Small hospital labs still time clotting tests by hand or send them away. I want a benchtop coagulation analyser for them: load samples and reagents, press a key, get a printed result. The labs run it themselves and pay for repairs, so whatever wears or catches spills has to be reachable without taking the machine apart. Plan on 400 a year at a build cost under 5,000 euros. We're an instrument builder with a sheet-metal and machine shop. We can buy moulds, but not press tools for sheet metal, and two people do all the assembly.

It holds 20 open tubes, 13 mm across and 75 to 100 long, and 16 reagent vials, eight of 30 mm and eight of 18. Each full set weighs about 0.6 kg. It reads the barcodes on all of them. Reagents stay at 15 °C in a 25 °C room, tests run at 37 °C, and doses are 5 to 200 µl. It uses cuvettes already on the market: 15 high, 12 wide, 3.8 thick, every 5 mm on an 18 mm film, 220 to a reel 170 across and 25 wide. Each has a 2.2 mm steel ball that stops swinging when the plasma clots. Colour tests are read at 405 and 540 nm. It should take a reel's used cuvettes, and 2 litres each of wash and liquid waste, before anyone empties anything.

Space is 750 wide, 750 deep and 800 high; the wash and waste containers and their lines can stand outside that. 40 kg at most, so two people can lift it. 95 to 230 V, 500 W. It needs its own screen, keys and 3.5 inch diskette drive, and a nine-pin serial link, with 25-pin and USB for some labs. It should survive a 100 N shove on the screen and 50 N down on the reel's support. It handles blood: opening it over the samples or reagents must stop the moving parts, and whatever dips into the tubes must yield below 10 N if it hits something.

**Design reasoning**

**What the work asks for**

Thirty-six containers, a wash station and a strip of cuvettes must all come under something that carries liquid. The hard cases are a 5 µl dose, a collision in a tube, a power cut with the needle up, and a 100 N shove at the top of the screen. Blood and wash will be spilled, so liquids and electrics need a boundary.

**One needle and two turning racks**

A second arm would separate plasma from reagent, but it doubles the lift, swing and dosing drives. At 5,000 euros I take one needle and rinse it between doses. A gantry over fixed racks would need its barcode reader carried along every row. Turning racks bring each label past one fixed reader between them.

A single ring for all 36 containers, at the spacing used here, has a 152 mm radius. Its well would be about 150 mm deeper than the present 197 mm, and the 645 mm machine would outgrow the bench. So there are two carousels with pockets on a 76 mm radius, and only the reagent side is cooled. Vials of 30 and 18 mm alternate, because sixteen large sleeves don't fit that ring.

The needle swings on a 100 mm radius that crosses both rings. The cuvette rail is tangent to the same circle. At the dosing place 15 mm from the tangent point, the needle is only 1.1 mm off the strip's middle, in a mouth 11.2 mm long.

**An arm that stays up without power**

The arm travels 130 mm, from 19 mm above the deck to 111 mm below it in the rinse well. I estimate 0.4 kg moving, or 3.9 N. On a vertical belt with a 20-tooth pinion (40 mm a turn) this puts 25 mN m on the motor, more than its 20 mN m detent. A screw of 15 mm lead puts on 9.4 mN m, so the arm stays up. Accelerating at 4 m/s² takes 5.5 N of the drive's rated 40 N.

Swing comes through a 4:1 belt and a hub on two 6804 bearings. With all 0.4 kg at the needle, 180°/s in 0.1 s needs 0.13 N m of 0.8. The carousels run through 5:1 belts: 0.6 kg at 76 mm, brought to 90°/s in 0.1 s, needs 0.05 N m of 1.

**A needle that gives way**

A rigid needle would strike with the lift's rated 40 N or more. This one sits in an acetal sleeve that slides up 8 mm against a spring of 0.8 mm wire with four active coils. At about 0.39 N/mm the spring gives 3.1 N at rest and 6.2 N at the stop. A magnet on the sleeve and a Hall switch report the collision. The guide is 62 mm long with 0.1 mm play, so the tip, 69 mm below it, stays within about 0.2 mm.

**Doses from 5 to 200 µl**

Two plungers of 6 and 3 mm share one slider and a screw of 2 mm lead. The small one moves 7 µl per millimetre, so 5 µl is about 72 full motor steps, and its 40 mm stroke holds 279 µl. At 3 bar, where the valve seats relieve, both plungers push back with about 10 N, plus seal friction; the drive is rated at 120 N. The body is clear acrylic, so air bubbles can be seen.

**Moving, reading and cutting cuvettes**

The cuvettes' tapered flanks act as a rack. A 25-tooth acetal sprocket behind a 3:1 belt moves one cuvette in 24 full steps. An aluminium rail carries a 25 W foil heater and the measuring block. Coils swing and sense the balls in two channels, and a two-colour lamp and photodiode read a third place. A phenolic holder keeps metal away from the sensing coils.

At the rail's end a hardened blade cuts the film's two margins, one slightly before the other. Each cuvette then falls through a guarded slot into a bin of about 1 litre. A reel's 220 cuvettes take 0.15 litre solid. Pulling out the bin disconnects the cutter.

**Keeping vials cold**

Two thermoelectric modules cool the reagent well. Their heat sink has 28 fins of 52 × 66 mm, which is 0.19 m² counting both faces. At an estimated 85 W and 0.27 K/W it runs 23 K above the cabinet air. Foam surrounds the well. Both wells are spun from aluminium, which needs only a former.

**A screen above the arm**

The screen stands behind the arm on an extruded aluminium column. Its opening starts above the arm's 483 mm top, and the arm passes the head with 6.5 mm to spare. A 100 N shove at the top acts 698 mm above the base: 70 N m, or about 640 N in each of the two front M6 bolts. Most of the steel stays low, in the base, bulkhead and brackets. Aluminium and plastic above them help both the lifting weight and the balance.

**Covers and frames at 400 a year**

The four body covers are moulded in 3 mm PC-ABS with 1.5° of draft. They include spill lips, hinge lugs and screw cups that folded sheet would need as added pieces. Base, bulkhead and brackets are laser-cut and folded, so they need no press tools. Plates and housings that locate bearings are milled or turned. Motors, belts, bearings, valves, pumps, supply, computer, printer and diskette drive are bought, with one motor size on all six stepper axes.

**Wires, tubes and spills**

The needle's tube and cable run down the hollow arm shaft, which takes up the swing as twist. A loop below takes up the lift. Four tubes and two level-probe leads share one hose to the bottles. A tray under pipettor, valves, pumps and couplings has a leak sensor and overflows through the base, away from the supply. A small loose box on the deck provides the 25-pin and USB ports.

**Building and repairing it**

The arm is bolted up on the base in sections. Carousel drives, rail and fluid panel are built aside as modules and follow it. Then come column, bulkhead, electrics, covers, arm head and screen.

A one-piece middle cover would be trapped by the column. I split it, and each half slides off sideways once the rail cover, waste bin, reel and loose box are removed. That exposes pipettor, pumps, rail and cutter with the arm and screen in place.

A front cover closed round the arm shaft would keep the carousel belts out of reach until the arm head came off. So its deck is open from the shaft to the rear edge, and a silicone plug fills the gap. A groove along each of its sides takes the gap's edge, so it can neither drop nor lift. With the middle halves off, the plug draws out backwards. Once the arm is swung back, the cover lifts 100 mm, clear of the sink fan, and comes off forward.

**Check against the brief**

The needle's hood, a drip tray that draws out, a safeguard against the guide striking a tube and higher cheeks on the reel support aren't in the model that follows yet. All four hold up its release.

- Volume of 400 a year: the processes suit it, but assembly by two people isn't shown. In about 220 working days they have 1.1 person-days for each machine; the building steps must be timed against that.
- Build cost: not costed. The single needle, common motors and untooled sheet parts serve it, but a priced parts list with labour must show it under 5,000 euros.
- Repair access: partly missed. The carousel belts can be reached with the arm head in place. The drip tray can be wiped in place, but the fluid panel and bulkhead hold it captive; how it can draw out has to be worked out.
- Tubes and vials: met, 20 and 16. The needle draws to about 8 mm from the foot of a 75 mm tube, but only to about 33 mm in a 100 mm one, where its 13 mm guide stops 2 mm above the rim. The buyer must say how low plasma can stand there; if lower, needle and lift must be lengthened. Barcode reading: to be tested.
- 15 °C and 37 °C: to be tested.
- Dose range: met; accuracy to be tested. The heated needle holds 129 µl, so larger doses are warmed in two parts.
- Cuvettes and reel: fit met, with 12.6 mm for the 12 mm cuvettes, 18.6 mm for the 18 mm film and 27 mm for the 25 mm reel; clot and colour readings to be tested.
- Waste and wash: met, with the 1 litre bin and two 2.5 litre bottles.
- Space: met. The machine is 601 × 645 × 716 mm, or about 655 × 670 with its own leads.
- Mass: met at an estimated 33.8 kg, with empty bottles and carrier.
- Power: met by calculation. Full outputs total 344 W, about 405 W from the mains at 85% efficiency. The supply takes 95 to 230 V; at 95 V that is about 4.3 A of the inlet's 6 A, at a power factor near 1.
- Screen, keys, printer, diskette and links: met.
- 100 N on the screen: to be tested. The machine won't tip if its centre of mass is at least 224 mm ahead of the rear feet, which has to be worked out from the parts' masses.
- 50 N on the reel support: not shown. At its outer end this pulls about 27 N on the far pair of screws. Some 68 mm from them each cheek is only 2.5 × 8 mm, and bends at about 34 N/mm² even if both share the load; ABS yields at about 40. The cheeks must be made higher there, and the sum redone with one taking it all.
- Opening stops movement: met. Lid switches cut five drivers and block the lift's steps, and bolts hold the lids until the arm is parked. The stirrer and the cutter, closed in below the deck, don't run from those drivers and would carry on. So the lid switches also work a relay on the power board, which cuts these two.
- Yielding below 10 N: to be tested. The spring stays at 6.2 N, but the lift must stop within about 3 mm of the switch acting. From the 200 mm/s at which it rises, that would take about 7 m/s², more than the normal ramp of 4. So the controls let the needle descend at no more than 120 mm/s, which that ramp stops in 1.8 mm, and each dip takes longer. The guide above the needle doesn't yield, so the controls stop it 2 mm above each tube's rim. They take a tube as 100 mm long unless a shorter length is keyed in; a tube longer than its keyed length would still be struck. A sensor must find each rim before the dip, or the guide must yield too.

One more hazard and two trade-offs remain. Guarding the needle is partly missed: its path above the deck is screened by a barrier on the lids, not enclosed. A clear hood over the arm's sweep, with a switch in the lids' circuit, must close it off; its fit between screen and lids has to be worked out. The strip moves as one piece, so a slow clot holds up the cuvettes behind it. The left lid has no port for single vials, since an open one of 36 mm would let fingers in past the lid switch. Single vials go in under the opened lid, which interrupts the run.

design.py (build123d, millimetres) builds the pieces and their assembly, and ends with product, the parts list, where each made piece names the folder of its shop programs. Its other words: bodies: what moves as one, the first standing still; joins: how the copies of a body hold; joints: a tree, each at 0 in the pose drawn; stops: copies that meet at the end of a range; loops: pins that close a linkage; couples: gears, screws, belts and cables; springs: their two ends; cables: drawn only; order: each copy with the way it comes from, and how far; show: about six seconds of the product at work; along: threaded on before the wire is fixed; beside: lies by the product; yearly: how many are made in a year; spec: the ratings, loads, sizes and flows of such a product; drives: what moves each axis; tools: tool points with their payload. Part 1 of 6:

FILE: design.py
"""Benchtop coagulation analyzer: one needle arm, two carousels, a cuvette rail and a display head."""
from functools import cache
from math import acos, atan2, cos, degrees, hypot, pi, radians, sin, tan

from build123d import *


# Body. The origin lies on the bench under the arm shaft.
WALL, DRAFT = 3, 1.5
CORNER_R, SHUT_OFF = WALL / 2, 3  # the mouldings' inside corners, and the lean of the edges on which a mould's halves meet
BASE_Z, BASE_T = 15, 3
FLOOR, RIM, DECK, REAR_DECK = BASE_Z + BASE_T, 34, 245, 232
HALF_W, REAR_HALF_W, FRONT, BACK = 263, 243, -265, 380
BOW_R, BASE_FRONT, BOW_LIFT = 568, -200, 23
FRONT_SEAM, REAR_SEAM, SEAM_GAP, STEP_Y = 38.5, 240, 0.6, 146
SEAM_LEAN = DRAFT  # as much as the walls, so that the moulds' halves can meet on the seam
SEAM_FLANGE = 2  # turns in at each side of the front cover's seam
SLOPE_Y, SLOPE = -124, 5
FLUTE_X, FLUTE_Y, FLUTE_Z = 242, -179, 66
GRILLE_Y, GRILLE_PITCH, GRILLE_COUNT, GRILLE_SLOT = -120, 7, 21, 3.5
GRILLE_BANDS = ((60, 127), (146, 238))
POST_AF, SLIM_POST_AF, POST_TOP = 10, 8, REAR_DECK - WALL
FRONT_FLANGE_Z, BOW_FIX = 58, [(x, 48) for x in (-190, -60, 60, 190)]  # (x, z)
FLUTE_POSTS = [(-251, -189), (251, -189)]
FRONT_POSTS = [(-239, -5), (239, -5)]
MIDDLE_CUPS = [(-190, 47), (190, 47)]
MIDDLE_POSTS = MIDDLE_CUPS + [(-70, 197), (70, 197), (227, 190)]
REAR_POSTS = [(-190, 325), (190, 325)]
COVER_POSTS = FRONT_POSTS + MIDDLE_POSTS + REAR_POSTS
FEET = [(-215, -165), (215, -165), (-185, 358), (185, 358)]
SHEET = 1.5
ROD_PRESS, PIN_PRESS, BEARING_PRESS, BUSH_OVER = 0.04, 0.03, 0.01, 0.04  # bought bushes are oversize, for a seat of H7
BULKHEAD_Y, PANEL_X = 229, 224
BULKHEAD_FIX = [(x, 251) for x in (-160, -60, 60, 160)]
LEFT_PANEL_FIX, RIGHT_PANEL_FIX = [(-202, 309), (-202, 345)], [(212, 272), (212, 340)]
WIRE_WAY_D = 28
WIRE_WAYS = [(-200, 48), (-160, 70), (-212, 150), (-90, 70), (76, 42), (108, 72), (0, 150)]  # (x, z) in the bulkhead

# Wells, lids and keypad
WELL_X, WELL_Y, WELL_R, WELL_T, WELL_Z, WELL_TOP = 128, -84, 96.5, 2, 120, 234.5
LIP_Z = WELL_TOP + 1.5  # the deck's lips end here, on the wells' edge trims
WELL_WINDOW, WELL_WINDOW_Z, PANE_T, PANE_H, PANE_ARC = (80, 12), 54, 0.5, 90, 11
WELL_POST_AT = [(x, y) for x in (-56, 56) for y in (-62, 62)]
WELL_WINDOW_ANGLE, WELL_DRAIN, WELL_SENSOR = 32, (68, -38), (32, 76)
SAMPLE_DRAIN = (-WELL_DRAIN[0], WELL_DRAIN[1])
FOAM_T, PELTIER_T = 6, 4
PELTIER_AT, SINK_FIX = [(-66, -19), (-66, 19)], [(-66, y) for y in (-37, 0, 37)]
RING_R, TUBES, VIALS, CAROUSEL_R, CAROUSEL_Z, GRIP_Z = 76, 20, 16, 94, 133, 222
LID_T, LID_INNER, LID_OUTER, LID_ARC, LID_R = 3, 28, 245, (130, -87), 102
HINGE_X, HINGE_Y, HINGE_Z, HINGE_W, LID_OPEN = (49, 215), 23, 261, 30, 110
GUARD_R, GUARD_TOP, RIDGE_R, RIDGE_TOP = 117, 295, (109, 128), 254
MAGNET_AT = (218, -165)
LOCK_X, LOCK_Z, LOCK_STROKE, LOCK_TAIL, LOCK_FIX = 243, DECK - WALL - 6, 7, 1.5, (32, 43)  # a bolt under each lid; its screws, from its nose
LOCK_BOSSES = [(side * LOCK_X, SLOPE_Y + back) for side in (-1, 1) for back in LOCK_FIX]
TONGUE_Y, TONGUE_W, TONGUE_T, TONGUE_EYE = SLOPE_Y - 6, 11, 3, 5
RIB_END, DIMPLES = 238, [(x, 50) for x in (-62, 0, 62)]
RAIL_COVER_X, RAIL_COVER_Y, RAIL_COVER_FIX = (-110, 118), 60, [(-45, 67), (45, 67)]
KEYPAD_HALF_W, KEYPAD_REAR, KEYPAD_PLUG = 232, -128, (128, -203)
KEY_BOARD_T, KEY_MAT_T, OVERLAY_T = 1, 0.8, 0.8
KEY_PITCH, KEY_WEB_TOP, KEY_TRAVEL = 12, 1.8, 0.8
LETTER_KEYS = [(x + KEY_PITCH * k, y) for x, y, n in ((-124, -204, 10), (-123, -217, 9), (-116, -230, 7)) for k in range(n)]
NUMBER_KEYS = [(4 + 16 * c, -183 - 19.5 * r) for r in range(4) for c in range(3 if r < 3 else 2)]
FUNCTION_KEYS = [(62 * sin(radians(a)), -204 + 62 * cos(radians(a))) for a in range(-68, 69, 17)] + [(-39, -182), (-26, -170), (-9, -164)]
CURSOR_KEYS = [(105, -204), (93, -216), (117, -216), (105, -228)]
KEYS = ([(*at, 9.5) for at in LETTER_KEYS] + [(*at, 12) for at in NUMBER_KEYS + FUNCTION_KEYS] + [(*at, 11) for at in CURSOR_KEYS]
        + [(-167, -205, 12), (-145, -205, 12), (-145, -221, 10), (64, -204, 10), (67, -228, 16), (160, -204, 10), (160, -219, 10)])
SPACE_KEY, SPACE_L, KEYPAD_DOT = (-21, -230), 22, (80, -204)

# Arm
REACH, LIFT, SWING = 100, 130, (-100, 200)
SHAFT_D, SHAFT_Z = 12, (163, 398)
ARM_HALF_W, ARM_Z, ARM_REAR_TOP, ARM_TOP, ARM_WALL = 15.5, 381, 453, 483, 2
BEAM_Z, BEAM_T, ARM_COVER_FIX, LEVEL_FIX = 387, 8, (-48, -66), (-35, -79)
BEAM_TOP = BEAM_Z + BEAM_T
NOSE_Z, SLEEVE_Z, SLEEVE_D, NEEDLE_Z, NEEDLE_D, NEEDLE_BORE = 302, 308, 7.9, (264, 432), 1.6, 1.3
GUIDE_Z, GUIDE_D = 333, 13
GUIDE_BORE, GUIDE_SEAT = 8, 11  # guides the sleeve over 62 mm, which keeps the needle's tip within 0.2
TIP_L, TIP_D, TIP_BORE, TIP_LAND, TIP_ENTRY, TIP_SPIGOT = 5, 1, 0.4, 3, 0.6, 2.5  # the small plunger's 139 microlitres a second leave as a jet of 1.1 m/s
NOSE_PRESS, NOSE_BORE = 0.1, NEEDLE_D + 0.05  # tight in the sleeve, and close on the needle
HEATER_D, HEATER_Z = 4.5, (311, 408)  # holds 129 microlitres of the needle's bore
CRASH_TRAVEL, SLEEVE_FLANGE, SPIGOT_D, SPRING_Z, NOSE_HALF_W = 8, (18, 3), 11.9, 400, 9.5
YOKE_Z, YOKE_FIX = HEATER_Z[1] + CRASH_TRAVEL, [(y - REACH, BEAM_Z + BEAM_T / 2) for y in (9.5, 15.5)]
SPRING_WIRE, SPRING_D, SPRING_COILS, SPRING_FREE = 0.8, 14, 4, 24  # 3 N at rest and 6 N at the stop
PLATE_T = 8
ARM_PLATE_Z, ARM_BACK_Y = 216, 63
ARM_MOTOR_X, ARM_MOTOR_Y = 62, 41.5  # belts of 254 and 164
SCREW_Y, LIFT_LEAD, GUIDES = 44, 15, [(-24, 46), (24, 46)]
ROD_D, ROD_L, ROD_R, ROD_ANGLE = 8, 160, 25, 220
CARRIAGE_Z, CARRIAGE_T, BUSH_L, HUB_Z, HUB_FLANGE = 162, 12, 20, 188, 11
ARM_BACK_FIX, ARM_FOOT_FIX = (-30, 30), [(-42, 32), (42, 32)]
DECK_PILLARS = [(-32, 25), (32, 25), (-14, 62), (14, 62)]  # carry the covers over pulley and pinions
FLOAT_ROOM = 1.2  # for the wave spring over the lift screw's upper bearing
FLAG_FIX = [(0, -16), (0, 16)]
CARRIAGE_CLIP, BACK_CLIP = (-15, 41.5), (-48, 88)  # (x, y) and (x, z): the two ends of the needle lines' loop

# Belt drives: 2 mm pitch, NEMA 17 motors with a 31 mm square of M3 and a 22 mm pilot
BELT_PITCH, PINION, CAROUSEL_PULLEY, SWING_PULLEY, FEED_PULLEY = 2, 20, 100, 80, 60
MOTOR_FIX = [(x, y) for x in (-15.5, 15.5) for y in (-15.5, 15.5)]
BRIDGE_Z, CAROUSEL_CENTRES, FEED_CENTRES = 70, 75.7, 52.5
BRIDGE_FIX = [(x, y) for x in (-43.5, 43.5) for y in (-88, 44)]
FORK_R, FORK_FIX = 36, [(-5.5, 18.5), (5.5, 18.5)]

# Cuvette rail
CUVETTE_PITCH, CUVETTES, SPROCKET_TEETH = 5, 43, 25
CUVETTE_H, CUVETTE_T, CUVETTE_W, CUVETTE_WALL = 15, 3.8, 12, 0.4  # the reel holds 220 in four layers
CUVETTE_FLANK, CUVETTE_FLOOR, TRACK_R, BALL_D = (0.4, 2.3), 1, 9, 2.2  # the tapered flanks are the rack that the sprocket drives
SPROCKET_R = CUVETTE_PITCH * SPROCKET_TEETH / (2 * pi)
RAIL_X, RAIL_Z, RAIL_W, RAIL_DECK_Z, RAIL_DECK_T = (-166, 169), (204, 236), 24, 180, 4
FEED_AT = (100, REACH + 6.1 + SPROCKET_R)
DECK_POSTS = [(-112, 81), (-112, 152), (146, 81), (146, 152)]
RAIL_FIX, BLOCK_FIX, CHANNELS, OPTIC_X = (-95, 45), (-25, 25), (-3 * CUVETTE_PITCH, 0), 3 * CUVETTE_PITCH
BALL_Z, BEAM_HEIGHT, BLOCK_Z = 224, 225.5, 196
FILM_W, FILM_T, FILM_SLOT = 18, 0.3, (CUVETTE_PITCH - CUVETTE_T, 13.4)  # a slot between two cuvettes leaves only the film's margins to be cut
LAND_Z = RAIL_Z[1] + FILM_T + 0.2  # the strip guide lies on the rail's lands
BIN_X, BIN_HALF_W, BIN_Z, TRAY_FIX = (162, 256), 42, (38, 194), [(x, REACH + y) for x in (175, 240) for y in (-25, 25)]
BIN_MAGNETS = [(185, 0), (205, 20)]  # one holds the bin, the other closes its switch
BIN_GATE_X = sum(BIN_X) / 2
HOOD_T, HOOD_DRAFT, HOOD_FIX = 2, 0.6, [(225, y) for y in (-54, 54)]
DROP_SLOT = ((171, 182.5), (-11, 11))  # passes a cuvette, and no finger
ANVIL_T, BLADE_T, BLADE_PIVOT, BLADE_PIN, CUTTER_STROKE = 3.5, 1.4, -45, (22, 1.5), 5  # across the rail, from the middle of the film
BLADE_BORE = 4.04  # ground, for a shoulder of 4
BLADE_X, BLADE_BEVEL = RAIL_X[1] + ANVIL_T, 45  # the cut falls between two cuvettes
BLADE_EDGES = (((-11, 1.7), (-5, 0.6)), ((5, 2.6), (11, 1.4)))  # a raked tooth for each margin: 8 N at the solenoid, with friction
PIVOT_SHOULDER, PRESSER_SHOULDER, PRESSER_AT, PRESSER_WASHER = 1.6, 8, (-17, -1.5), 0.8
PRESSER_WIRE, PRESSER_D, PRESSER_COILS, PRESSER_FREE = 0.7, 6.5, 3, 8  # presses the blade to the anvil with 8 N
PRESSER_L = PRESSER_SHOULDER - BLADE_T - PRESSER_WASHER
ANVIL_FIX, SOLENOID_FIX = [(-6, 209), (6, 209)], [(143, 209), (155, 209)]
CRADLE_HALF_W, CRADLE_FIX, REEL_D, REEL_W, REEL_AT = 22, (-249, -122), 170, 25, (-203, 333.5)

# Fluidics
PANEL_Y, PIPETTOR_AT, PIPETTOR_STROKE, PIPETTOR_LEAD = 168, (-195, 144), 40, 2
PIPETTOR_Z, SLIDER_Z, BODY_Z = 66, 82, 142
PLUNGERS, PIPETTOR_ROD_Y = ((-10, -22, 6), (10, -22, 3)), 16
GLAND_FIX = [(-20, -22), (0, -22), (20, -22)]
FLUID_PANEL_FIX = (-230, -135)
VALVE_AT, PUMP_AT = [(-231, 180), (-158, 180)], [(-226, 88), (-164, 88)]
RINSE_FIX, READER_Y = (-REACH - 15, -REACH + 15), -140
STIRRER_AT = (-WELL_X, WELL_Y + RING_R)
FAN_X, FAN_Z, FAN_FIX, FAN_FIX_Z, GASKET_T = -251, 75, (-150, 10), 28, 7.5
NIPPLE_D = 2.4  # for tube of 2 mm bore
DRIP_X, DRIP_TONGUE, DRIP_Y, DRIP_TOP, DRIP_T = (-221, -146), (-235, -178), (112, 298), 28, 2
DRIP_OVERFLOW, DRIP_FIX, LEAK_AT = (-236, 212), [(-139, 128), (-139, 205)], (-185, 42)
SPLASH_X, SPLASH_Y, SPLASH_Z, SPLASH_FIX = -182, 294, (24, 96), [(-204, 106), (-204, 118)]
BASE_DRAINS = [(x, 212) for x in (-100, 100)]

# Display head
HEAD_HALF_W, HEAD_Y, HEAD_Z, HEAD_SEAM = 156, (122, 358), (415, 716), 174
HEAD_REAR_HALF_W, HEAD_REAR_TOP, HEAD_BACK_HALF_W, BEZEL_HALF_W, FRAME_RIM = 136, 689, 130, 116, 3.2
SCREEN_W, SCREEN_H, SCREEN_Z = 216, 163, 572
CHASSIS_Y, CHASSIS_Z, CHASSIS_T = (138.5, 368), 416, 3
FRAME_FIX = [(x, z) for x in (-130, 130) for z in (455, 690)]
LOUVRE_Z, LOUVRE_PITCH, LOUVRES, VENT_ROWS, TOP_HOLE = 462, 6.3, 11, ((226, 274), (280, 338)), (127, 260)
SHELL_FIX = [(x, z) for x in (-95, 95) for z in (440, 572)]
SCREEN_FIX = [(x, SCREEN_Z + z) for x in (-112, 112) for z in (-80, 80)]
COMPUTER_FIX = [(x, SCREEN_Z + z) for x in (-69, 69) for z in (-47, 47)]
DISKETTE_Y, DISKETTE_FIX = 296, [(x, y) for x in (25, 95) for y in (249, 343)]
HEAD_FAN_Z, SOCKET_AT = 545, (230, 545)
COLUMN_HALF_W, COLUMN_Y, CAP_T = 58, (165, BULKHEAD_Y), 10
COLUMN_FIX, COLUMN_TIES = [(-48, 219), (48, 219), (-22, 174), (22, 174)], [(-25, 205), (25, 205)]
BOX_X, BOX_Y, BOX_TOP, BOX_FIX = (90, 218), (151, 243), 262, [(98, 190), (210, 190)]
PRINTER_AT = (190, 291)  # in the rear deck, behind the box and beside its plug
PRINTER_BODY, PRINTER_FLANGE, PRINTER_FIX = (34, 23, 48), 2.5, [(-39, 0), (39, 0)]  # half width, half depth and height

# Boards: width, height, and the holes' distance from the edges
BOARD_T, BOARD_EDGE = 1.6, 5
MOTION_BOARD, POWER_BOARD, MEASURING_BOARD, LEVEL_BOARD = (180, 110), (150, 90), (108, 44), (20, 62)
MOTION_AT, POWER_AT, MEASURING_AT = (120, 155), (-115, 150), (-48, 138)
AXES = ("sample", "feed", "swing", "lift", "reagent", "pipettor")
MOTION_SOCKETS = {**{axis: (-65 + 26 * k, -44) for k, axis in enumerate(AXES)}, **{axis + " home": (-68 + 15 * k, 47) for k, axis in enumerate(AXES)},
                  "right lid": (24, 47), "left lid": (38, 47), "needle": (60, 47), "supply": (-78, 15), "bus": (78, 22), "lids": (80, 0), "printer": (82, -26)}
POWER_SOCKETS = {**{load: (-56 + 12.5 * k, -37) for k, load in enumerate(("coolers", "heater", "stirrer", "sink fan", "panel fan", "pump 1", "pump 2", "valve 1", "valve 2", "cutter"))},
                 "supply": (-64, 5), "bus": (-45, 37), "well sensor": (20, 37), "rail sensor": (34, 37), "bottle": (48, 37),
                 "leak": (6, 37), "bin": (48, 18), "left lock": (66, 18), "right lock": (66, 9), "lids": (-64, -13)}
MEASURING_SOCKETS = {"bus": (-32, 17), "coils": (-30, -16), "sensing": (-8, -16), "optics": (-8, 17)}
LEVEL_SOCKETS = {"bus": (0, 13), "needle": (0, -13)}
FINE_SOCKETS = ("leak", "well sensor", "rail sensor", "bin", "lids", "optics")  # JST PH at a pitch of 2, which no load's XH plug fits
SUPPLY_AT, SUPPLY_LIFT, SUPPLY_FIX = (55, 315), 8, [(x, y) for x in (-75, 75) for y in (-25, 25)]

# Bottle carrier
CARRIER_AT, CARRIER_W, CARRIER_D, CARRIER_BACK, CARRIER_SIDE, CARRIER_LIP = (33, -384), 211, 154, 254, 185, 40
BOTTLE_X, BOTTLE_W, BOTTLE_D, NECK_D, NECK_Y, NECK_TOP, BUMPER_Z = 52, 98, 144, 38, 44, 240, 237
BAIL_AT, BAIL_RISE = (55, 168), 101
HOSE_D = 19
HOSE_PATH = [(-432, 272, 22), (-459, 215, 12), (-473, 110, 10), (-466, 0, 9.6), (-432, -92, 9.6), (-370, -165, 9.6), (-285, -224, 9.6),
             (-175, -270, 9.6), (-60, -290, 9.6), (60, -290, 9.6), (150, -274, 11), (226, -243, 18), (283, -192, 48), (307, -161, 106),
             (303, -166, 186), (276, -190, 271), (223, -215, 321), (177, -236, 338), (148, -255, 341)]

ADD, CUT, KEEP = Mode.ADD, Mode.SUBTRACT, Mode.INTERSECT
UP, DOWN, LEFT, RIGHT, AHEAD, BEHIND = (0, 0, 1), (0, 0, -1), (-1, 0, 0), (1, 0, 0), (0, -1, 0), (0, 1, 0)
CENTRE = [(0, 0)]
PITCH = {3: 0.5, 4: 0.7, 5: 0.8, 6: 1, 8: 1, 12: 1}


# ---------------------------------------------------------------- features

def lean(height, angle=DRAFT):
    return height * tan(radians(angle))


def tight(d, by=0.02):
    """The bore of a press fit."""
    return round(d - by, 2)


def polar(r, angle):
    return r * cos(radians(angle)), r * sin(radians(angle))


def ring_of(r, count, start=0):
    return [polar(r, start + 360 * k / count) for k in range(count)]


def shifted(spots, by):
    return [(u + by[0], v + by[1]) for u, v in spots]


def board_holes(size):
    return [(i * (size[0] / 2 - BOARD_EDGE), j * (size[1] / 2 - BOARD_EDGE)) for i in (-1, 1) for j in (-1, 1)]


def fan_holes(size, at=(0, 0)):
    pitch = {40: 32, 60: 50, 80: 71.5}[size] / 2
    return shifted([(u, v) for u in (-pitch, pitch) for v in (-pitch, pitch)], at)


def outline(*corners):
    """A sketch through corners (u, v) or (u, v, radius)."""
    turn = sum(a[0] * b[1] - a[1] * b[0] for a, b in zip(corners, corners[1:] + corners[:1]))
    with BuildSketch(mode=Mode.PRIVATE) as sketch:
        Polygon(*[c[:2] for c in (corners if turn > 0 else corners[::-1])], align=None)
        for u, v, radius in (c for c in corners if len(c) > 2 and c[2]):
            fillet(sketch.vertices().sort_by_distance((u, v, 0))[0], radius)
    return sketch.sketch


def oblong(u, v, radius=0):
    return outline((u[0], v[0], radius), (u[1], v[0], radius), (u[1], v[1], radius), (u[0], v[1], radius))


def disc(d, at=(0, 0)):
    with BuildSketch(mode=Mode.PRIVATE) as sketch:
        Circle(d / 2)
    return Pos(*at) * sketch.sketch


def slot(length, width, at=(0, 0), angle=0):
    with BuildSketch(mode=Mode.PRIVATE) as sketch:
        SlotOverall(length, width, rotation=angle)
    return Pos(*at) * sketch.sketch


def hexagon(across):
    return outline(*ring_of(across / 2 / cos(radians(30)), 6))


def strip(path, t, radius=None):
    """The section of a bent sheet: one face follows the path, the metal lies on its left."""
    radius, points = radius or t, [Vector(*p) for p in path]
    ways = [(b - a).normalized() for a, b in zip(points, points[1:])]
    near, far = [], []
    for point, a, b in zip(points, ways[:1] + ways, ways + ways[-1:]):
        side = Vector(-a.Y - b.Y, a.X + b.X) * (t / (1 + a.dot(b)))
        turn = a.cross(b).Z
        radii = (0, 0) if abs(turn) < 1e-6 else (radius + t, radius) if turn > 0 else (radius, radius + t)
        near.append((point.X, point.Y, radii[0]))
        far.append((point.X + side.X, point.Y + side.Y, radii[1]))
    return outline(*near, *far[::-1])


def plane_of(axis, at):
    """Sketches across X lie in (y, z), across Y in (x, z), across Z in (x, y)."""
    return {"X": Plane.YZ.offset(at), "Y": Plane.XZ.offset(-at), "Z": Plane.XY.offset(at)}[axis]


def stood(solid, span, axis):
    """Stands a solid that rises from z = 0 on the span's first plane, rising toward its second."""
    if (span[1] > span[0]) == (axis == "Y"):
        solid = solid.mirror(Plane.XY)
    return plane_of(axis, span[0]) * solid


def pad(sketches, span, axis="Z", mode=ADD, taper=0):
    """Extrudes sketches along an axis from span[0] to span[1], narrowing by the draft."""
    rise = Vector(0, 0, abs(span[1] - span[0]))
    faces = [f for s in (sketches if isinstance(sketches, list) else [sketches]) for f in s.faces()]
    solids = [Solid.extrude_taper(f, rise, taper) if taper else Solid.extrude(f, rise) for f in faces]
    add([stood(s, span, axis) for s in solids], mode=mode)


def block(x, y, z, mode=ADD):
    pad(oblong(x, y), z, mode=mode)


def spun(profile):
    with BuildPart(mode=Mode.PRIVATE) as body:
        revolve(Plane.XZ * outline(*profile), Axis.Z)
    return body.solid()


def turned(*profile, at=CENTRE, mode=ADD):
    """Revolves corners (radius, z) about upright axes."""
    solid = spun(profile)
    add([Pos(*spot) * solid for spot in at], mode=mode)


def rounds(d, spots, span, axis="Z", mode=ADD, taper=0):
    rise = abs(span[1] - span[0])
    solid = Solid.make_cone(d / 2, d / 2 - lean(rise, taper), rise) if taper else Solid.make_cylinder(d / 2, rise)
    add([stood(Pos(*spot) * solid, span, axis) for spot in spots], mode=mode)


def holes(d, spots, span, axis="Z"):
    rounds(d, spots, span, axis, CUT)


def drilled(d, spots, span, axis="Z"):
    """Blind holes that end in the drill's point."""
    deep = abs(span[1] - span[0])
    tool = spun([(0, 0), (d / 2, 0), (d / 2, deep), (0, deep + 0.3 * d)])
    add([stood(Pos(*spot) * tool, span, axis) for spot in spots], mode=CUT)


def tapped(d, spots, span, axis="Z"):
    """Blind threads; the core hole runs three pitches further."""
    holes(d, spots, span, axis)
    drilled(d - PITCH[d], spots, (span[0], span[1] + 3 * PITCH[d] * (1 if span[1] > span[0] else -1)), axis)


def ridges(body):
    """The sharp outer edges of a body; those of a room are the inside corners of the walls round it."""
    sides = {}
    for face in body.faces():
        for edge in face.edges():
            sides.setdefault(edge, []).append(face.normal_at(edge @ 0.5))
    return [edge for edge, normals in sides.items() if len(normals) == 2 and normals[0].cross(normals[1]).dot(edge % 0.5) > 0.5]


def keyed_bore(d, flat):
    return disc(d) & oblong((-d, flat), (-d, d))


def flipped(part, plane=Plane.YZ):
    with BuildPart() as other:
        mirror(part, about=plane)
    return other.part


def facing(point, way, across=None):
    return Location(Plane(point, across, way) if across else Plane(point, z_dir=way))


# ---------------------------------------------------------------- covers

KEYPAD = Pos(0, SLOPE_Y, DECK) * Rot(SLOPE, 0, 0) * Pos(0, -SLOPE_Y, 0)
WELLS = [(-WELL_X, WELL_Y), (WELL_X, WELL_Y)]
HINGES = [side * x for side in (-1, 1) for x in HINGE_X]
GRILLE = [GRILLE_Y + GRILLE_PITCH * k for k in range(GRILLE_COUNT)]
SEAM_OPENING = HALF_W - WALL - SEAM_FLANGE - lean(DECK - RIM, SHUT_OFF)  # half the width between the flanges, under the deck
WELL_DISTANCE = hypot(WELL_X, WELL_Y)
PIPETTING_ANGLE = degrees(atan2(WELL_X, -WELL_Y) - acos((REACH ** 2 + WELL_DISTANCE ** 2 - RING_R ** 2) / (2 * REACH * WELL_DISTANCE)))


def behind_seam(y, angle):
    """The side view of all that lies behind a leaning seam."""
    return outline((y + lean(60, angle), RIM - 60), (500, RIM - 60), (500, RIM + 300), (y - lean(300, angle), RIM + 300))


def notch(u, top, angle=SHUT_OFF):
    """An opening that runs out at a cover's lower edge."""
    draft = lean(top - RIM + 1, angle)
    return outline((u[0] - draft, RIM - 1), (u[1] + draft, RIM - 1), (u[1], top), (u[0], top))


def under_bow():
    """The side view of all that lies under the front cover's lower edge."""
    return outline((100, RIM), (BASE_FRONT - 5, RIM), (FRONT - 60, RIM + 2 * BOW_LIFT), (FRONT - 60, -60), (100, -60))


def keypad_outline(inset=0):
    flank = LID_R + 3.5
    rise = LID_ARC[1] - KEYPAD_REAR
    crown = (LID_ARC[0] ** 2 + rise ** 2 - flank ** 2) / (2 * (flank - rise))
    centre, lid = Vector(0, KEYPAD_REAR - crown), Vector(*LID_ARC)
    blend = centre + (lid - centre).normalized() * (crown - inset)
    x, rear, bow = KEYPAD_HALF_W - inset, LID_ARC[1] - flank - inset, BOW_R - 10 - inset
    tip = FRONT + BOW_R - (bow ** 2 - x ** 2) ** 0.5
    with BuildSketch(mode=Mode.PRIVATE) as sketch:
        with BuildLine():
            ThreePointArc((-x, tip), (0, FRONT + BOW_R - bow), (x, tip))
            ThreePointArc(blend, (0, KEYPAD_REAR - inset), (-blend.X, blend.Y))
            for side in (-1, 1):
                Polyline((side * x, tip), (side * x, rear), (side * lid.X, rear))
                RadiusArc((side * lid.X, rear), (side * blend.X, blend.Y), side * (flank + inset))
        make_face()
    return sketch.sketch


@cache
def front_form(inset):
    """The outside of the front cover, or with its wall as inset the room in it."""
    top = DECK - inset
    with BuildPart() as form:
        pad(disc(2 * (BOW_R - inset), (0, FRONT + BOW_R)) & oblong((inset - HALF_W, HALF_W - inset), (-300, 80)), (RIM, top), taper=DRAFT)
        pad(outline((SLOPE_Y, top), (SLOPE_Y, 260), (-300, 260), (-300, top - lean(300 + SLOPE_Y, SLOPE))), (-300, 300), "X", CUT)
        if not inset:
            fillet([e for e in form.edges() if e.bounding_box().min.Z > 220 and abs(e.center().Y - SLOPE_Y) > 1 and e.center().Y < 60], 3)
        grow = lean(250 - FLUTE_Z) + inset
        for side in (-1, 1):
            x, y = side * (FLUTE_X - grow), FLUTE_Y + grow
            pad(outline((x, y, 9 + grow), (x, -260), (side * 300, -260), (side * 300, y)), (250, FLUTE_Z - inset), mode=CUT, taper=DRAFT)
        if inset:
            with BuildPart(mode=CUT):
                pad(behind_seam(FRONT_SEAM - SEAM_FLANGE, SEAM_LEAN), (-300, 300), "X")
                pad(notch((-SEAM_OPENING, SEAM_OPENING), top + 1), (0, 100), "Y", CUT)
            fillet([e for e in ridges(form.part) if e.center().Z > RIM + 1 and e.center().Y < FRONT_SEAM - SEAM_FLANGE], CORNER_R)
        else:
            fillet([e for e in form.edges() if e.bounding_box().max.Z < FLUTE_Z + 1 and e.bounding_box().size.Z > 20 and e.center().Y < 0], 4)
    return form.part


def screw_cups(spots):
    """Sinks the screw heads down to the posts."""
    rounds(14, spots, (DECK - 1, POST_TOP), taper=2)
    rounds(9.6, spots, (DECK + 0.01, POST_TOP + 3), mode=CUT, taper=2)
    holes(4.5, spots, (POST_TOP, DECK))


def shaft_way():
    """The section of the gap behind the arm shaft; its plug rests on the waist, and can't lift past it."""
    half = [(9.1, DECK - WALL), (9, DECK - 1), (7.5, DECK - 1), (7.6, DECK + 2.5), (9, DECK + 2.5), (9.1, DECK + 5)]
    return outline(*half, *[(-x, z) for x, z in half[::-1]])


def make_shaft_plug():
    """Slides in from behind; without it the front cover comes off forward past the shaft."""
    with BuildPart() as plug:
        pad(shaft_way(), (2, FRONT_SEAM), "Y")
        pad(behind_seam(FRONT_SEAM, SEAM_LEAN), (-20, 20), "X", CUT)
        rounds(SHAFT_D + 1.4, CENTRE, (DECK - WALL, DECK + 5), mode=CUT, taper=1)
    return plug.part


def make_front_cover():
    with BuildPart() as cover:
        add(front_form(0))
        add(front_form(WALL), mode=CUT)
        pad(behind_seam(FRONT_SEAM, SEAM_LEAN), (-300, 300), "X", CUT)
        pad(under_bow(), (-300, 300), "X", CUT)
        # a lip bears on each well's rim and leads spills inside; a spill lip stands round the arm shaft
        with BuildPart():
            r, under = WELL_R + WELL_T, DECK - WALL
            turned((0, LIP_Z), (r - lean(DECK - LIP_Z, 1), LIP_Z), (r, under, CORNER_R), (r + WALL, under), (r + WALL, DECK), (0, DECK), at=WELLS)
            add(front_form(0), mode=KEEP)
        rounds(2 * WELL_R - 2, WELLS, (DECK + 1, DECK - 14), mode=CUT, taper=1)
        turned((6, DECK), (10, DECK), (9.5, DECK + 5), (6, DECK + 5))
        # the lip runs on to the rear edge, along both sides of the plugged gap
        pad(outline((-11.5, DECK), (11.5, DECK), (11, DECK + 5), (-11, DECK + 5)), (0, FRONT_SEAM - lean(DECK + 5 - RIM, SEAM_LEAN)), "Y")
        rounds(SHAFT_D + 1.4, CENTRE, (DECK - WALL, DECK + 5), mode=CUT, taper=1)
        pad(shaft_way(), (2, FRONT_SEAM), "Y", CUT)
        # rim of the keypad, and the way for its plug
        extrude(KEYPAD * Pos(0, 0, -0.5) * (keypad_outline() - keypad_outline(3)), KEY_BOARD_T + KEY_MAT_T + 0.5, dir=KEYPAD.z_axis.direction)
        pad(Pos(*KEYPAD_PLUG) * oblong((-14, 30), (-14, 6), 3), (DECK - 14, DECK), mode=CUT)
        # three lugs to a hinge, tied by the bar that the open lid bears on
        lug = outline((HINGE_Y - 11, DECK), (HINGE_Y + 9.3, DECK), (HINGE_Y + 9, HINGE_Z), (HINGE_Y + 4.7, HINGE_Z),
                      (HINGE_Y + 4.5, HINGE_Z + 4.5, 4), (HINGE_Y - 4.5, HINGE_Z + 4.5, 4))
        with BuildPart(mode=Mode.PRIVATE) as lugs:
            pad([oblong((x - 1.9, x + 1.9), (0, 50)) for x in (-10.1, 0, 10.1)], (DECK, DECK + 25), taper=0.8)
            pad(oblong((-12, 12), (HINGE_Y + 6.2, 50)), (DECK, HINGE_Z), taper=0.8)
            pad(lug, (-13, 13), "X", KEEP)
            holes(tight(3), [(HINGE_Y, HINGE_Z)], (-13, 13), "X")
        add([Pos(x, 0) * lugs.solid() for x in HINGES])
        # side grilles; the right one mirrors the left
        bars = [oblong((y - GRILLE_SLOT / 2, y + GRILLE_SLOT / 2), band) for y in GRILLE for band in GRILLE_BANDS]
        pad(bars, (-270, -250), "X", CUT)
        pad(bars, (250, 270), "X", CUT)
        for side in (-1, 1):
            groove = outline((side * (HALF_W - 0.7), RIM), (side * 270, RIM), (side * 270, DECK), (side * (HALF_W - 0.7 - lean(DECK - RIM)), DECK))
            with BuildPart(mode=Mode.PRIVATE) as one:
                pad(groove, (-GRILLE_SLOT / 2, GRILLE_SLOT / 2), "Y")
            add([Pos(0, y) * one.solid() for y in GRILLE], mode=CUT)
        # groove down the bow, open at the top for the barcode beam
        pad(outline((FRONT + 0.8, RIM), (-270, RIM), (-270, DECK), (FRONT + 0.8 + lean(DECK - RIM), DECK)), (-4.5, 4.5), "X", CUT)
        block((-4.5, 4.5), (-270, -254), (172, 229), CUT)
        # slots for the lids' tongues, and bosses for their locks
        pad([Pos(side * LOCK_X, TONGUE_Y) * oblong((-TONGUE_W / 2 - 1, TONGUE_W / 2 + 1), (-5, 3), 1) for side in (-1, 1)], (DECK - 5, DECK), mode=CUT)
        rounds(6.6, LOCK_BOSSES, (DECK - 1, LOCK_Z - LOCK_TAIL), taper=1)
        holes(2.3, LOCK_BOSSES, (LOCK_Z - LOCK_TAIL, DECK - 2))
        screw_cups(FRONT_POSTS)
        holes(4.5, FLUTE_POSTS, (FLUTE_Z - WALL, FLUTE_Z))
        holes(15, [(0, -REACH)], (DECK - WALL, DECK))
        holes(3.4, [(0, y) for y in RINSE_FIX], (DECK - WALL, DECK))
    return cover.part


def flank(top, foot, face=None):
    """A ridge's side from its top corner to its foot; where it leaves a wall's face."""
    if not face:
        return [top, foot]
    root = foot[0] + (top[0] - foot[0]) * (face - foot[1]) / (top[1] - foot[1])
    toe = root + (WALL if foot[0] > top[0] else -WALL)
    return [top, (root, face, CORNER_R), (toe, face), (toe, foot[1])]


def ring_ridge(top, inset=0, foot=DECK, face=None):
    """The ridge round the needle's circle; with an inset, the hollow under it."""
    inner, outer, z = RIDGE_R[0] + inset, RIDGE_R[1] - inset, top - inset
    return spun(flank((inner + 1.5, z, inset / 2), (inner, foot), face) + flank((outer - 2, z, inset / 2), (outer, foot), face)[::-1])


def rib_section(inset, foot=DECK, face=None):
    """The rib along the step, in the side view; with an inset, the hollow under it."""
    front, rear, z = STEP_Y - 20 + inset, STEP_Y - inset, DECK + 7 - inset
    return outline(*flank((front + 2, z, inset / 2), (front, foot), face), (rear, foot), (rear - 1, z, inset / 2))


def deck_rib(inset, foot, face=None):
    """Carries the rail cover's rib on to the right edge."""
    with BuildPart(mode=Mode.PRIVATE) as rib:
        pad(rib_section(inset, foot, face), (100, 260), "X")
        pad(oblong((RAIL_COVER_X[1] + SEAM_GAP + inset, RIB_END - inset), (100, 160)), (foot, 260), mode=KEEP, taper=2)
    return rib.part


@cache
def middle_form(inset):
    top, low = DECK - inset, REAR_DECK - inset
    with BuildPart() as form:
        pad(oblong((inset - HALF_W, HALF_W - inset), (-20, REAR_SEAM - inset)), (RIM, top), taper=DRAFT)
        if not inset:
            fillet([e for e in form.edges() if e.bounding_box().max.Z > RIM + 1 and e.center().Y > 0], 3)
        with BuildPart(mode=CUT) as step:
            pad(outline((-235 - inset / 6, top), (-150, low), (234 + inset / 3, low), (247 + inset / 3, top), (247 + inset / 3, 260), (-235 - inset / 6, 260)), (100, 260), "Y")
            pad(outline((STEP_Y - inset + 2, low - 1), (STEP_Y - inset - 2, 261), (270, 261), (270, low - 1)), (-260, 260), "X", KEEP)
            if not inset:
                fillet([e for e in step.edges() if e.center().Y < STEP_Y + 3 and e.center().Z < top], CORNER_R)
        if inset:
            fillet([e for e in ridges(form.part) if e.center().Z > RIM + 1 and e.center().Y > 0], CORNER_R)
    return form.part


def rear_section(inset):
    return outline((inset - REAR_HALF_W - lean(20), RIM - 20), (REAR_HALF_W - inset + lean(20), RIM - 20),
                   (REAR_HALF_W - inset - lean(REAR_DECK - inset - RIM), REAR_DECK - inset), (inset + lean(REAR_DECK - inset - RIM) - REAR_HALF_W, REAR_DECK - inset))


MIDDLE_NOTCHES = {-1: [((y, y + 2.6), 54) for y in range(46, 158, 7)],
                  1: [((REACH - 44, REACH + 44), BIN_Z[1] + 3)]}  # for the waste bin


@cache
def middle_room():
    with BuildPart() as room:
        add(middle_form(WALL))
        pad(rear_section(WALL + 0.5), (220, 241), "Y")
        for side, notches in MIDDLE_NOTCHES.items():
            pad([notch(span, top, DRAFT) for span, top in notches], (side * (HALF_W - 13), side * (HALF_W + 1)), "X")
        add(deck_rib(WALL, DECK - WALL - 1))
        with BuildPart():
            add(ring_ridge(RIDGE_TOP, 2.5, DECK - WALL - 1))
            pad(oblong((-140, 140), (FRONT_SEAM - 2, RAIL_COVER_Y - 3)), (DECK - 5, 260), mode=KEEP, taper=2)
    return room.part


def column_section(grow=0):
    x = COLUMN_HALF_W + grow
    return outline((-x, COLUMN_Y[0] - grow, 30 + grow), (x, COLUMN_Y[0] - grow, 30 + grow), (x, COLUMN_Y[1] + grow, 4 + grow), (-x, COLUMN_Y[1] + grow, 4 + grow))


def cradle_screws():
    return [(x, REACH + side * (CRADLE_HALF_W - 4)) for x in CRADLE_FIX for side in (-1, 1)]


@cache
def middle_shape():
    with BuildPart() as cover:
        add(middle_form(0))
        with BuildPart():
            add(ring_ridge(RIDGE_TOP, foot=DECK - 1, face=DECK))
            pad(oblong((-140, 140), (0, RAIL_COVER_Y - 0.5)), (DECK - 1, 260), mode=KEEP, taper=2)
        add(deck_rib(0, DECK - 1, DECK))
        add(middle_room(), mode=CUT)
        pad(behind_seam(FRONT_SEAM + SEAM_GAP, SEAM_LEAN), (-300, 300), "X", KEEP)
        screw_cups(MIDDLE_CUPS)
        rounds(7, RAIL_COVER_FIX, (DECK - 1, DECK - 7), taper=1)
        holes(2.3, RAIL_COVER_FIX, (DECK - 7, DECK))
        pad(oblong((-85, 95), (REACH - 22, REACH + 22), 6), (DECK - WALL, DECK), mode=CUT)
        pad(oblong((-225, -155), (REACH - 13, REACH + 13), 3), (DECK - WALL, DECK), mode=CUT)  # the strip enters here
        pad(column_section(1), (POST_TOP, REAR_DECK), mode=CUT)
        holes(5, DIMPLES, (DECK - 0.6, DECK))
        holes(4.5, MIDDLE_POSTS[2:], (POST_TOP, REAR_DECK))
        holes(3.4, cradle_screws(), (DECK - WALL, DECK))
    return cover.part


def middle_half(side):
    """The halves part behind the arm shaft and round the column, and each slides off to its side"""
    with BuildPart() as half:
        add(middle_shape())
        pad(outline((side * (SEAM_GAP / 2 - lean(DECK - 220, 0.5)), 220), (side * (SEAM_GAP / 2 + lean(260 - DECK, 0.5)), 260), (side * 300, 260), (side * 300, 0), (side * 100, 0), (side * 100, 220)),
            (0, 300), "Y", KEEP)
    return half.part


def make_middle_cover():
    return middle_half(1)


def make_service_cover():
    return middle_half(-1)


@cache
def rear_form(inset):
    top = REAR_DECK - inset
    with BuildPart() as form:
        pad(outline((200, RIM), (BACK - inset, RIM), (BACK - 8 - inset, 195 - inset / 3, 30 - inset), (BACK - 28 - inset / 1.7, top, 8 - inset), (200, top)), (-250, 250), "X")
        pad(rear_section(inset), (190, 390), "Y", KEEP)
        fillet([e for e in form.edges() if abs(e.center().X) > 200 and e.center().Y > 210 and e.center().Z > RIM + 1], CORNER_R if inset else 3)
    return form.part


REAR_NOTCHES = {-1: ((220, 356), 145),  # for the connector panel; its edge leans for the mould
                1: ((263, 349), 135)}  # for the mains panel


@cache
def rear_room():
    with BuildPart() as room:
        add(rear_form(WALL))
        for side, (span, top) in REAR_NOTCHES.items():
            pad(notch(span, top), (side * (REAR_HALF_W - 13), side * (REAR_HALF_W + 1)), "X")
    return room.part


SIDE_FIX_Y, SIDE_FIX_Z = 368, (60, 117)
SIDE_WALL = Pos(WALL - REAR_HALF_W, 0, RIM) * Rot(0, DRAFT, 0)  # the inner face of the rear cover's left wall
SIDE_SCREWS = [SIDE_WALL * facing((-WALL, SIDE_FIX_Y, z - RIM), LEFT) for z in SIDE_FIX_Z]


def side_holes(d):
    add([screw * Pos(0, 0, -WALL - SHEET - 0.5) * Solid.make_cylinder(d / 2, WALL + SHEET + 1) for screw in SIDE_SCREWS], mode=CUT)


def make_rear_cover():
    with BuildPart() as cover:
        add(rear_form(0))
        add(rear_room(), mode=CUT)
        pad(behind_seam(REAR_SEAM + SEAM_GAP, DRAFT), (-300, 300), "X", KEEP)
        pad([slot(70, 4, (x, 110), 90) for x in range(-120, 121, 10)], (365, 385), "Y", CUT)
        holes(4.5, REAR_POSTS, (POST_TOP, REAR_DECK))
        side_holes(3.2)
        # the printer drops in from above
        x, y = (half + 0.5 for half in PRINTER_BODY[:2])
        rounds(7, shifted(PRINTER_FIX, PRINTER_AT), (REAR_DECK - 1, REAR_DECK - 8), taper=1)
        holes(2.3, shifted(PRINTER_FIX, PRINTER_AT), (REAR_DECK - 8, REAR_DECK))
        pad(Pos(*PRINTER_AT) * oblong((-x, x), (-y, y), 1), (POST_TOP, REAR_DECK), mode=CUT)
    return cover.part


@cache
def rail_cover_form(inset):
    face = None if inset else DECK + 2.5
    with BuildPart() as form:
        add(ring_ridge(RIDGE_TOP + 1, inset, face=face))
        pad(rib_section(inset, face=face), (-140, 140), "X")
        if face:
            block((-140, 140), (0, STEP_Y - 2), (DECK, face))
        pad(oblong((RAIL_COVER_X[0] + inset, RAIL_COVER_X[1] - inset), (RAIL_COVER_Y + inset, 160)), (DECK, 260), mode=KEEP, taper=2)
    return form.part


def make_rail_cover():
    with BuildPart() as cover:
        add(rail_cover_form(0))
        add(rail_cover_form(2.5), mode=CUT)
        with BuildSketch(Plane.XY.offset(DECK)):
            with BuildLine(mode=Mode.PRIVATE) as path:
                CenterArc((0, 0), REACH, 76, 28)
            SlotArc(path.wire(), 7)
        extrude(amount=2.5, mode=CUT)
        holes(3.4, RAIL_COVER_FIX, (DECK, DECK + 2.5))
    return cover.part


def lid_outline():
    front = LID_ARC[1] - LID_R
    return outline((LID_INNER, HINGE_Y), (LID_INNER, front, LID_R), (LID_OUTER - 2, front), (LID_OUTER + 10, front + 11),
                   (LID_OUTER + 10, SLOPE_Y + 2), (LID_OUTER, SLOPE_Y + 2), (LID_OUTER, HINGE_Y))


def knuckle(r, start):
    """The side view of a hinge hood: a ramp up to a round about the pin."""
    foot, pin = Vector(start, DECK), Vector(HINGE_Y, HINGE_Z)
    turn = degrees(atan2(pin.Y - foot.Y, pin.X - foot.X)) + 180 - degrees(acos(r / (pin - foot).length))
    return outline((start, DECK), (HINGE_Y, DECK), (HINGE_Y + lean(HINGE_Z - DECK, SHUT_OFF), HINGE_Z), shifted([polar(r, turn)], (HINGE_Y, HINGE_Z))[0]) + disc(2 * r, (HINGE_Y, HINGE_Z))


@cache
def lid_room():
    with BuildPart() as room:
        add(ring_ridge(RIDGE_TOP, 2.5))
        for x in HINGE_X:
            with BuildPart():
                pad([knuckle(6.5, HINGE_Y - 34), oblong((HINGE_Y, HINGE_Y + 12), (DECK, 275)),
                     outline((HINGE_Y, HINGE_Z), (HINGE_Y, 275), (HINGE_Y - lean(275 - HINGE_Z, LID_OPEN - 90), 275))], (x - 15, x + 15), "X")
                pad(oblong((x - HINGE_W / 2 + 2.5, x + HINGE_W / 2 - 2.5), (-40, 60)), (DECK, 276), mode=KEEP, taper=1)
    return room.part


@cache
def lid_shape():
    top = DECK + LID_T
    with BuildPart() as lid:
        pad(oblong((0, 270), (-200, 40)), (DECK, top))
        add(ring_ridge(RIDGE_TOP))
        with BuildPart():  # needle barrier
            turned((GUARD_R, RIDGE_TOP - 1), (GUARD_R + 3.2, RIDGE_TOP - 1), (GUARD_R + 2.7, GUARD_TOP), (GUARD_R + 0.5, GUARD_TOP))
            pad(oblong((LID_INNER, 150), (-150, 14)), (DECK, GUARD_TOP), mode=KEEP, taper=4)
        with BuildPart():  # finger ribs
            pad([oblong((150, 270), (y - 2.5, y + 2.5)) for y in range(-180, -123, 9)], (top, top + 1))
            holes(2 * (WELL_R + 9), [WELLS[1]], (top, top + 1))
        pad(lid_outline(), (DECK, GUARD_TOP + 1), mode=KEEP, taper=1)
        for x in HINGE_X:
            with BuildPart():
                pad(knuckle(9, HINGE_Y - 41), (x - 16, x + 16), "X")
                pad(oblong((x - HINGE_W / 2, x + HINGE_W / 2), (-40, 60)), (DECK, 276), mode=KEEP, taper=1)
        add(lid_room(), mode=CUT)
        for x in HINGE_X:
            holes(3.2, [(HINGE_Y, HINGE_Z)], (x - 15, x + 15), "X")
        holes(16, [polar(REACH, PIPETTING_ANGLE - 90)], (DECK, top))
        holes(6.1, [MAGNET_AT], (DECK, DECK + 2))
        # the tongue that the lock's bolt enters
        pad(Pos(LOCK_X, TONGUE_Y) * oblong((-TONGUE_W / 2, TONGUE_W / 2), (-TONGUE_T / 2, TONGUE_T / 2)), (DECK, LOCK_Z - TONGUE_W / 2), taper=0.7)
        holes(TONGUE_EYE, [(LOCK_X, LOCK_Z)], (TONGUE_Y - TONGUE_T, TONGUE_Y + TONGUE_T), "Y")
    return lid.part


def make_right_lid():
    return lid_shape()


def make_left_lid():
    return flipped(lid_shape())


def make_rinse_cover():
    with BuildPart() as cover:
        pad(oblong((-25, 25), (-22, 56), 4), (0, 3))
        holes(15, CENTRE, (0, 3))
        holes(3.4, [(0, y + REACH) for y in RINSE_FIX], (0, 3))
    return cover.part


def key_shapes(grow):
    return [disc(d + 2 * grow, (x, y)) for x, y, d in KEYS] + [slot(SPACE_L + 2 * grow, 9.5 + 2 * grow, SPACE_KEY)]


def keypad_field():
    return keypad_outline(3.5) & oblong((-185, 185), (-300, 0))


def make_keypad_overlay():
    with BuildPart() as overlay:
        pad(keypad_outline(), (0, OVERLAY_T))
        pad(key_shapes(0.2), (0, OVERLAY_T), mode=CUT)
        holes(4, [KEYPAD_DOT], (0, OVERLAY_T))
    return overlay.part


def make_key_mat():
    """Each key stands on a web of 45 degrees, 0.4 thick, and travels 0.8 until its carbon-coated pill meets the board."""
    with BuildPart() as mat:
        pad(keypad_field(), (0, KEY_MAT_T))
        pad(key_shapes(0), (KEY_MAT_T, KEY_WEB_TOP), taper=45)
        pad(key_shapes(KEY_MAT_T - KEY_WEB_TOP), (KEY_WEB_TOP, 3), taper=8)
        pad(key_shapes(0.2), (0, KEY_WEB_TOP), mode=CUT, taper=45)
        rounds(4, [key[:2] for key in KEYS] + [SPACE_KEY], (KEY_WEB_TOP, KEY_TRAVEL))
    return mat.part


def make_keypad_board():
    with BuildPart() as board:
        pad(keypad_field(), (0, KEY_BOARD_T))
    return board.part

def make_front_cradle():
    """The cheek lies at y = -CRADLE_HALF_W, the seam at y = 0; the heel bears on the cover's side."""
    t, outer = 2.5, -CRADLE_HALF_W
    heel = [*((lean(z - RIM) - HALF_W, z) for z in (DECK, 226)), (-313, 226, 4), (-331, 255, 8)]
    ramp = outline((-238, DECK), *heel, (-331, 322, 5), (-312, 322, 4))
    nose = outline((-148, DECK), (-112, DECK), (-112, 272, 4), (-130, 272, 4))
    cheek = outline((-112, DECK), *heel, (-331, 338, 12), (-306, 338, 14), (-246, 256, 70), (-168, 252, 50), (-132, 281, 8), (-112, 281, 4))
    # the reel's flange runs on a track above the deck, and ribs guide it with 1 mm of play
    r = REEL_D / 2 + 0.5
    track = (disc(2 * r + 3.6, REEL_AT) - disc(2 * r, REEL_AT)) & outline(REEL_AT, *shifted([polar(2 * r, angle) for angle in (-111, -60)], REEL_AT))
    with BuildPart() as cradle:
        pad(cheek, (outer, outer + t), "Y")
        pad([ramp, nose], (outer + t, 0), "Y", taper=0.7)
        pad(track, (outer + t, 2.5 - REEL_W / 2), "Y", taper=0.7)
        with BuildPart() as roots:  # the walls are rounded into the cheek
            block((-350, -100), (outer, outer + t), (210, 350))
            pad([ramp & oblong((-350, 0), (DECK, 350)), nose, track], (outer + t, outer + 2 * t), "Y", taper=0.7)
            fillet([e for wire in roots.faces().filter_by(Plane.XZ).sort_by(Axis.Y)[1].inner_wires() for e in wire.edges()], 1)
            pad(offset(cheek, -0.2, kind=Kind.INTERSECTION, mode=Mode.PRIVATE), (outer, 0), "Y", KEEP)
        for body in (ramp, nose):
            with BuildPart(mode=CUT) as hollow:
                pad(offset(body, -2.2, kind=Kind.INTERSECTION, mode=Mode.PRIVATE), (0, outer + t), "Y", taper=0.7)
                fillet(hollow.faces().sort_by(Axis.Y)[0].edges(), 1)
        pad([Pos(*REEL_AT) * Rot(0, 0, angle) * oblong((r - high, r + 1), (-0.75, 0.75)) for angle, high in ((-108, 6), (-93, 5), (-78, 3), (-63, 3))], (outer + t, -1 - REEL_W / 2), "Y", taper=0.7)
        for x in CRADLE_FIX:
            pad(oblong((x - 3.3, x + 3.3), (DECK, DECK + 8)), (outer + t, outer + 7.5), "Y", taper=0.7)
            holes(2.3, [(x, outer + 4)], (DECK, DECK + 8))
        pad([oblong((max(-326, -310 - (z - 226) * 0.6), -266), (z, z + 2)) for z in range(234, 277, 7)], (outer, outer + 0.6), "Y", CUT)
        block((-332, -328), (-10, 0), (304, 315), CUT)  # window in the outer end
    return cradle.part


def make_rear_cradle():
    return flipped(make_front_cradle(), Plane.XZ)


@cache
def arm_form(inset):
    """The right half of the arm head."""
    low, r = ARM_Z + inset, ARM_HALF_W - inset
    with BuildPart() as form:
        side = outline((25, low), (25, ARM_REAR_TOP - inset), (-26 - inset / 2, ARM_REAR_TOP - inset), (-54 - inset / 2, ARM_TOP - inset, 75 - inset),
                       (-REACH - 25, ARM_TOP - inset), (-REACH - 25, low))
        pad(side, (0, 20), "X", taper=1)
        pad(slot(REACH + 2 * r, 2 * r, (0, -REACH / 2), 90), (370, 490), mode=KEEP)
        fillet([e for e in form.edges() if e.center().Z > ARM_REAR_TOP - 5 and e.center().X > 1 and e.bounding_box().size.X < 1 + r * (e.bounding_box().size.Y > 1)], 3 - inset)
        if inset:
            fillet([e for e in form.edges() if e.center().Z < low + 1 and e.center().X > 1], inset / 2)
    return form.part


def arm_half(bored):
    spots = [(y, BEAM_Z + BEAM_T / 2) for y in ARM_COVER_FIX]
    with BuildPart() as half:
        add(arm_form(0))
        add(arm_form(ARM_WALL), mode=CUT)
        holes(SHAFT_D + 0.6, CENTRE, (ARM_Z, ARM_Z + 3))
        holes(13.6, [(0, -REACH)], (ARM_Z, ARM_Z + 3))
        if bored:
            rounds(10, spots, (ARM_HALF_W - 1, 4), "X", taper=1)
            rounds(6.4, spots, (ARM_HALF_W, 6), "X", CUT, 1)
            holes(3.2, spots, (4, 7), "X")
        else:
            rounds(6.4, spots, (ARM_HALF_W - 1, 4), "X", taper=1)
            holes(2.3, spots, (4, ARM_HALF_W - 2), "X")
    return half.part


def make_right_arm_cover():
    return arm_half(True)


def make_left_arm_cover():
    return flipped(arm_half(False))


# ---------------------------------------------------------------- display head

def column_profile():
    with BuildSketch(mode=Mode.PRIVATE) as section:
        add(column_section())
        add(column_section(-3), mode=CUT)
        for x, y in COLUMN_FIX:  # screw ports
            add((Pos(x, y) * oblong((-6, 6), (-16, 6), 5) if y < 200 else Pos(x * 1.125, y) * oblong((-12, 12), (-6, 16), 5)) & column_section(-1))
        for x, z in COLUMN_TIES:  # ribs for the ties' threads
            add(Pos(x, COLUMN_Y[1]) * oblong((-5, 5), (-6, -1), 1))
        with Locations(*COLUMN_FIX):
            Circle(2.5, mode=CUT)
    return section.sketch


def make_column():
    top = CHASSIS_Z - CAP_T
    with BuildPart() as column:
        pad(column_profile(), (FLOOR, top))
        holes(6, COLUMN_FIX, (FLOOR, FLOOR + 18))
        holes(6, COLUMN_FIX, (top - 18, top))
        holes(WIRE_WAY_D, WIRE_WAYS[-1:], (COLUMN_Y[1] - 4, COLUMN_Y[1]), "Y")
        holes(4, COLUMN_TIES, (COLUMN_Y[1] - 7, COLUMN_Y[1]), "Y")
    return column.part


def column_top(span):
    holes(6.6, COLUMN_FIX, span)
    pad(slot(60, 26, (0, 205)), span, mode=CUT)


def make_column_cap():
    with BuildPart() as cap:
        pad(oblong((-72, 72), (155, 240), 8), (0, CAP_T))
        column_top((0, CAP_T))
    return cap.part


@cache
def frame_form(inset):
    x, y = HEAD_HALF_W - inset, HEAD_Y[0] + min(inset, 2.5)  # the face is thinner than the rim
    edge = BEZEL_HALF_W + 0.3 + inset
    with BuildPart() as form:
        pad(oblong((-x, x), (HEAD_Z[0] + inset, HEAD_Z[1] - inset), max(5 - inset, CORNER_R + 1)), (HEAD_SEAM, y), "Y", taper=1)
        step = [(edge - 2, y + 2, WALL), (edge + 2, y + 0.3, WALL)] if inset else [(edge, y + 2), (edge + 0.2, y)]  # down to the bezel's seat
        half = [*step, (x + 4, y + 6), (x + 4, 180)]
        pad(outline(*half, *[(-u, *rest) for u, *rest in half[::-1]]), (400, 730), mode=KEEP)
        if inset:
            fillet([e for e in ridges(form.part) if e.center().Y < HEAD_SEAM - 1], CORNER_R)
    return form.part
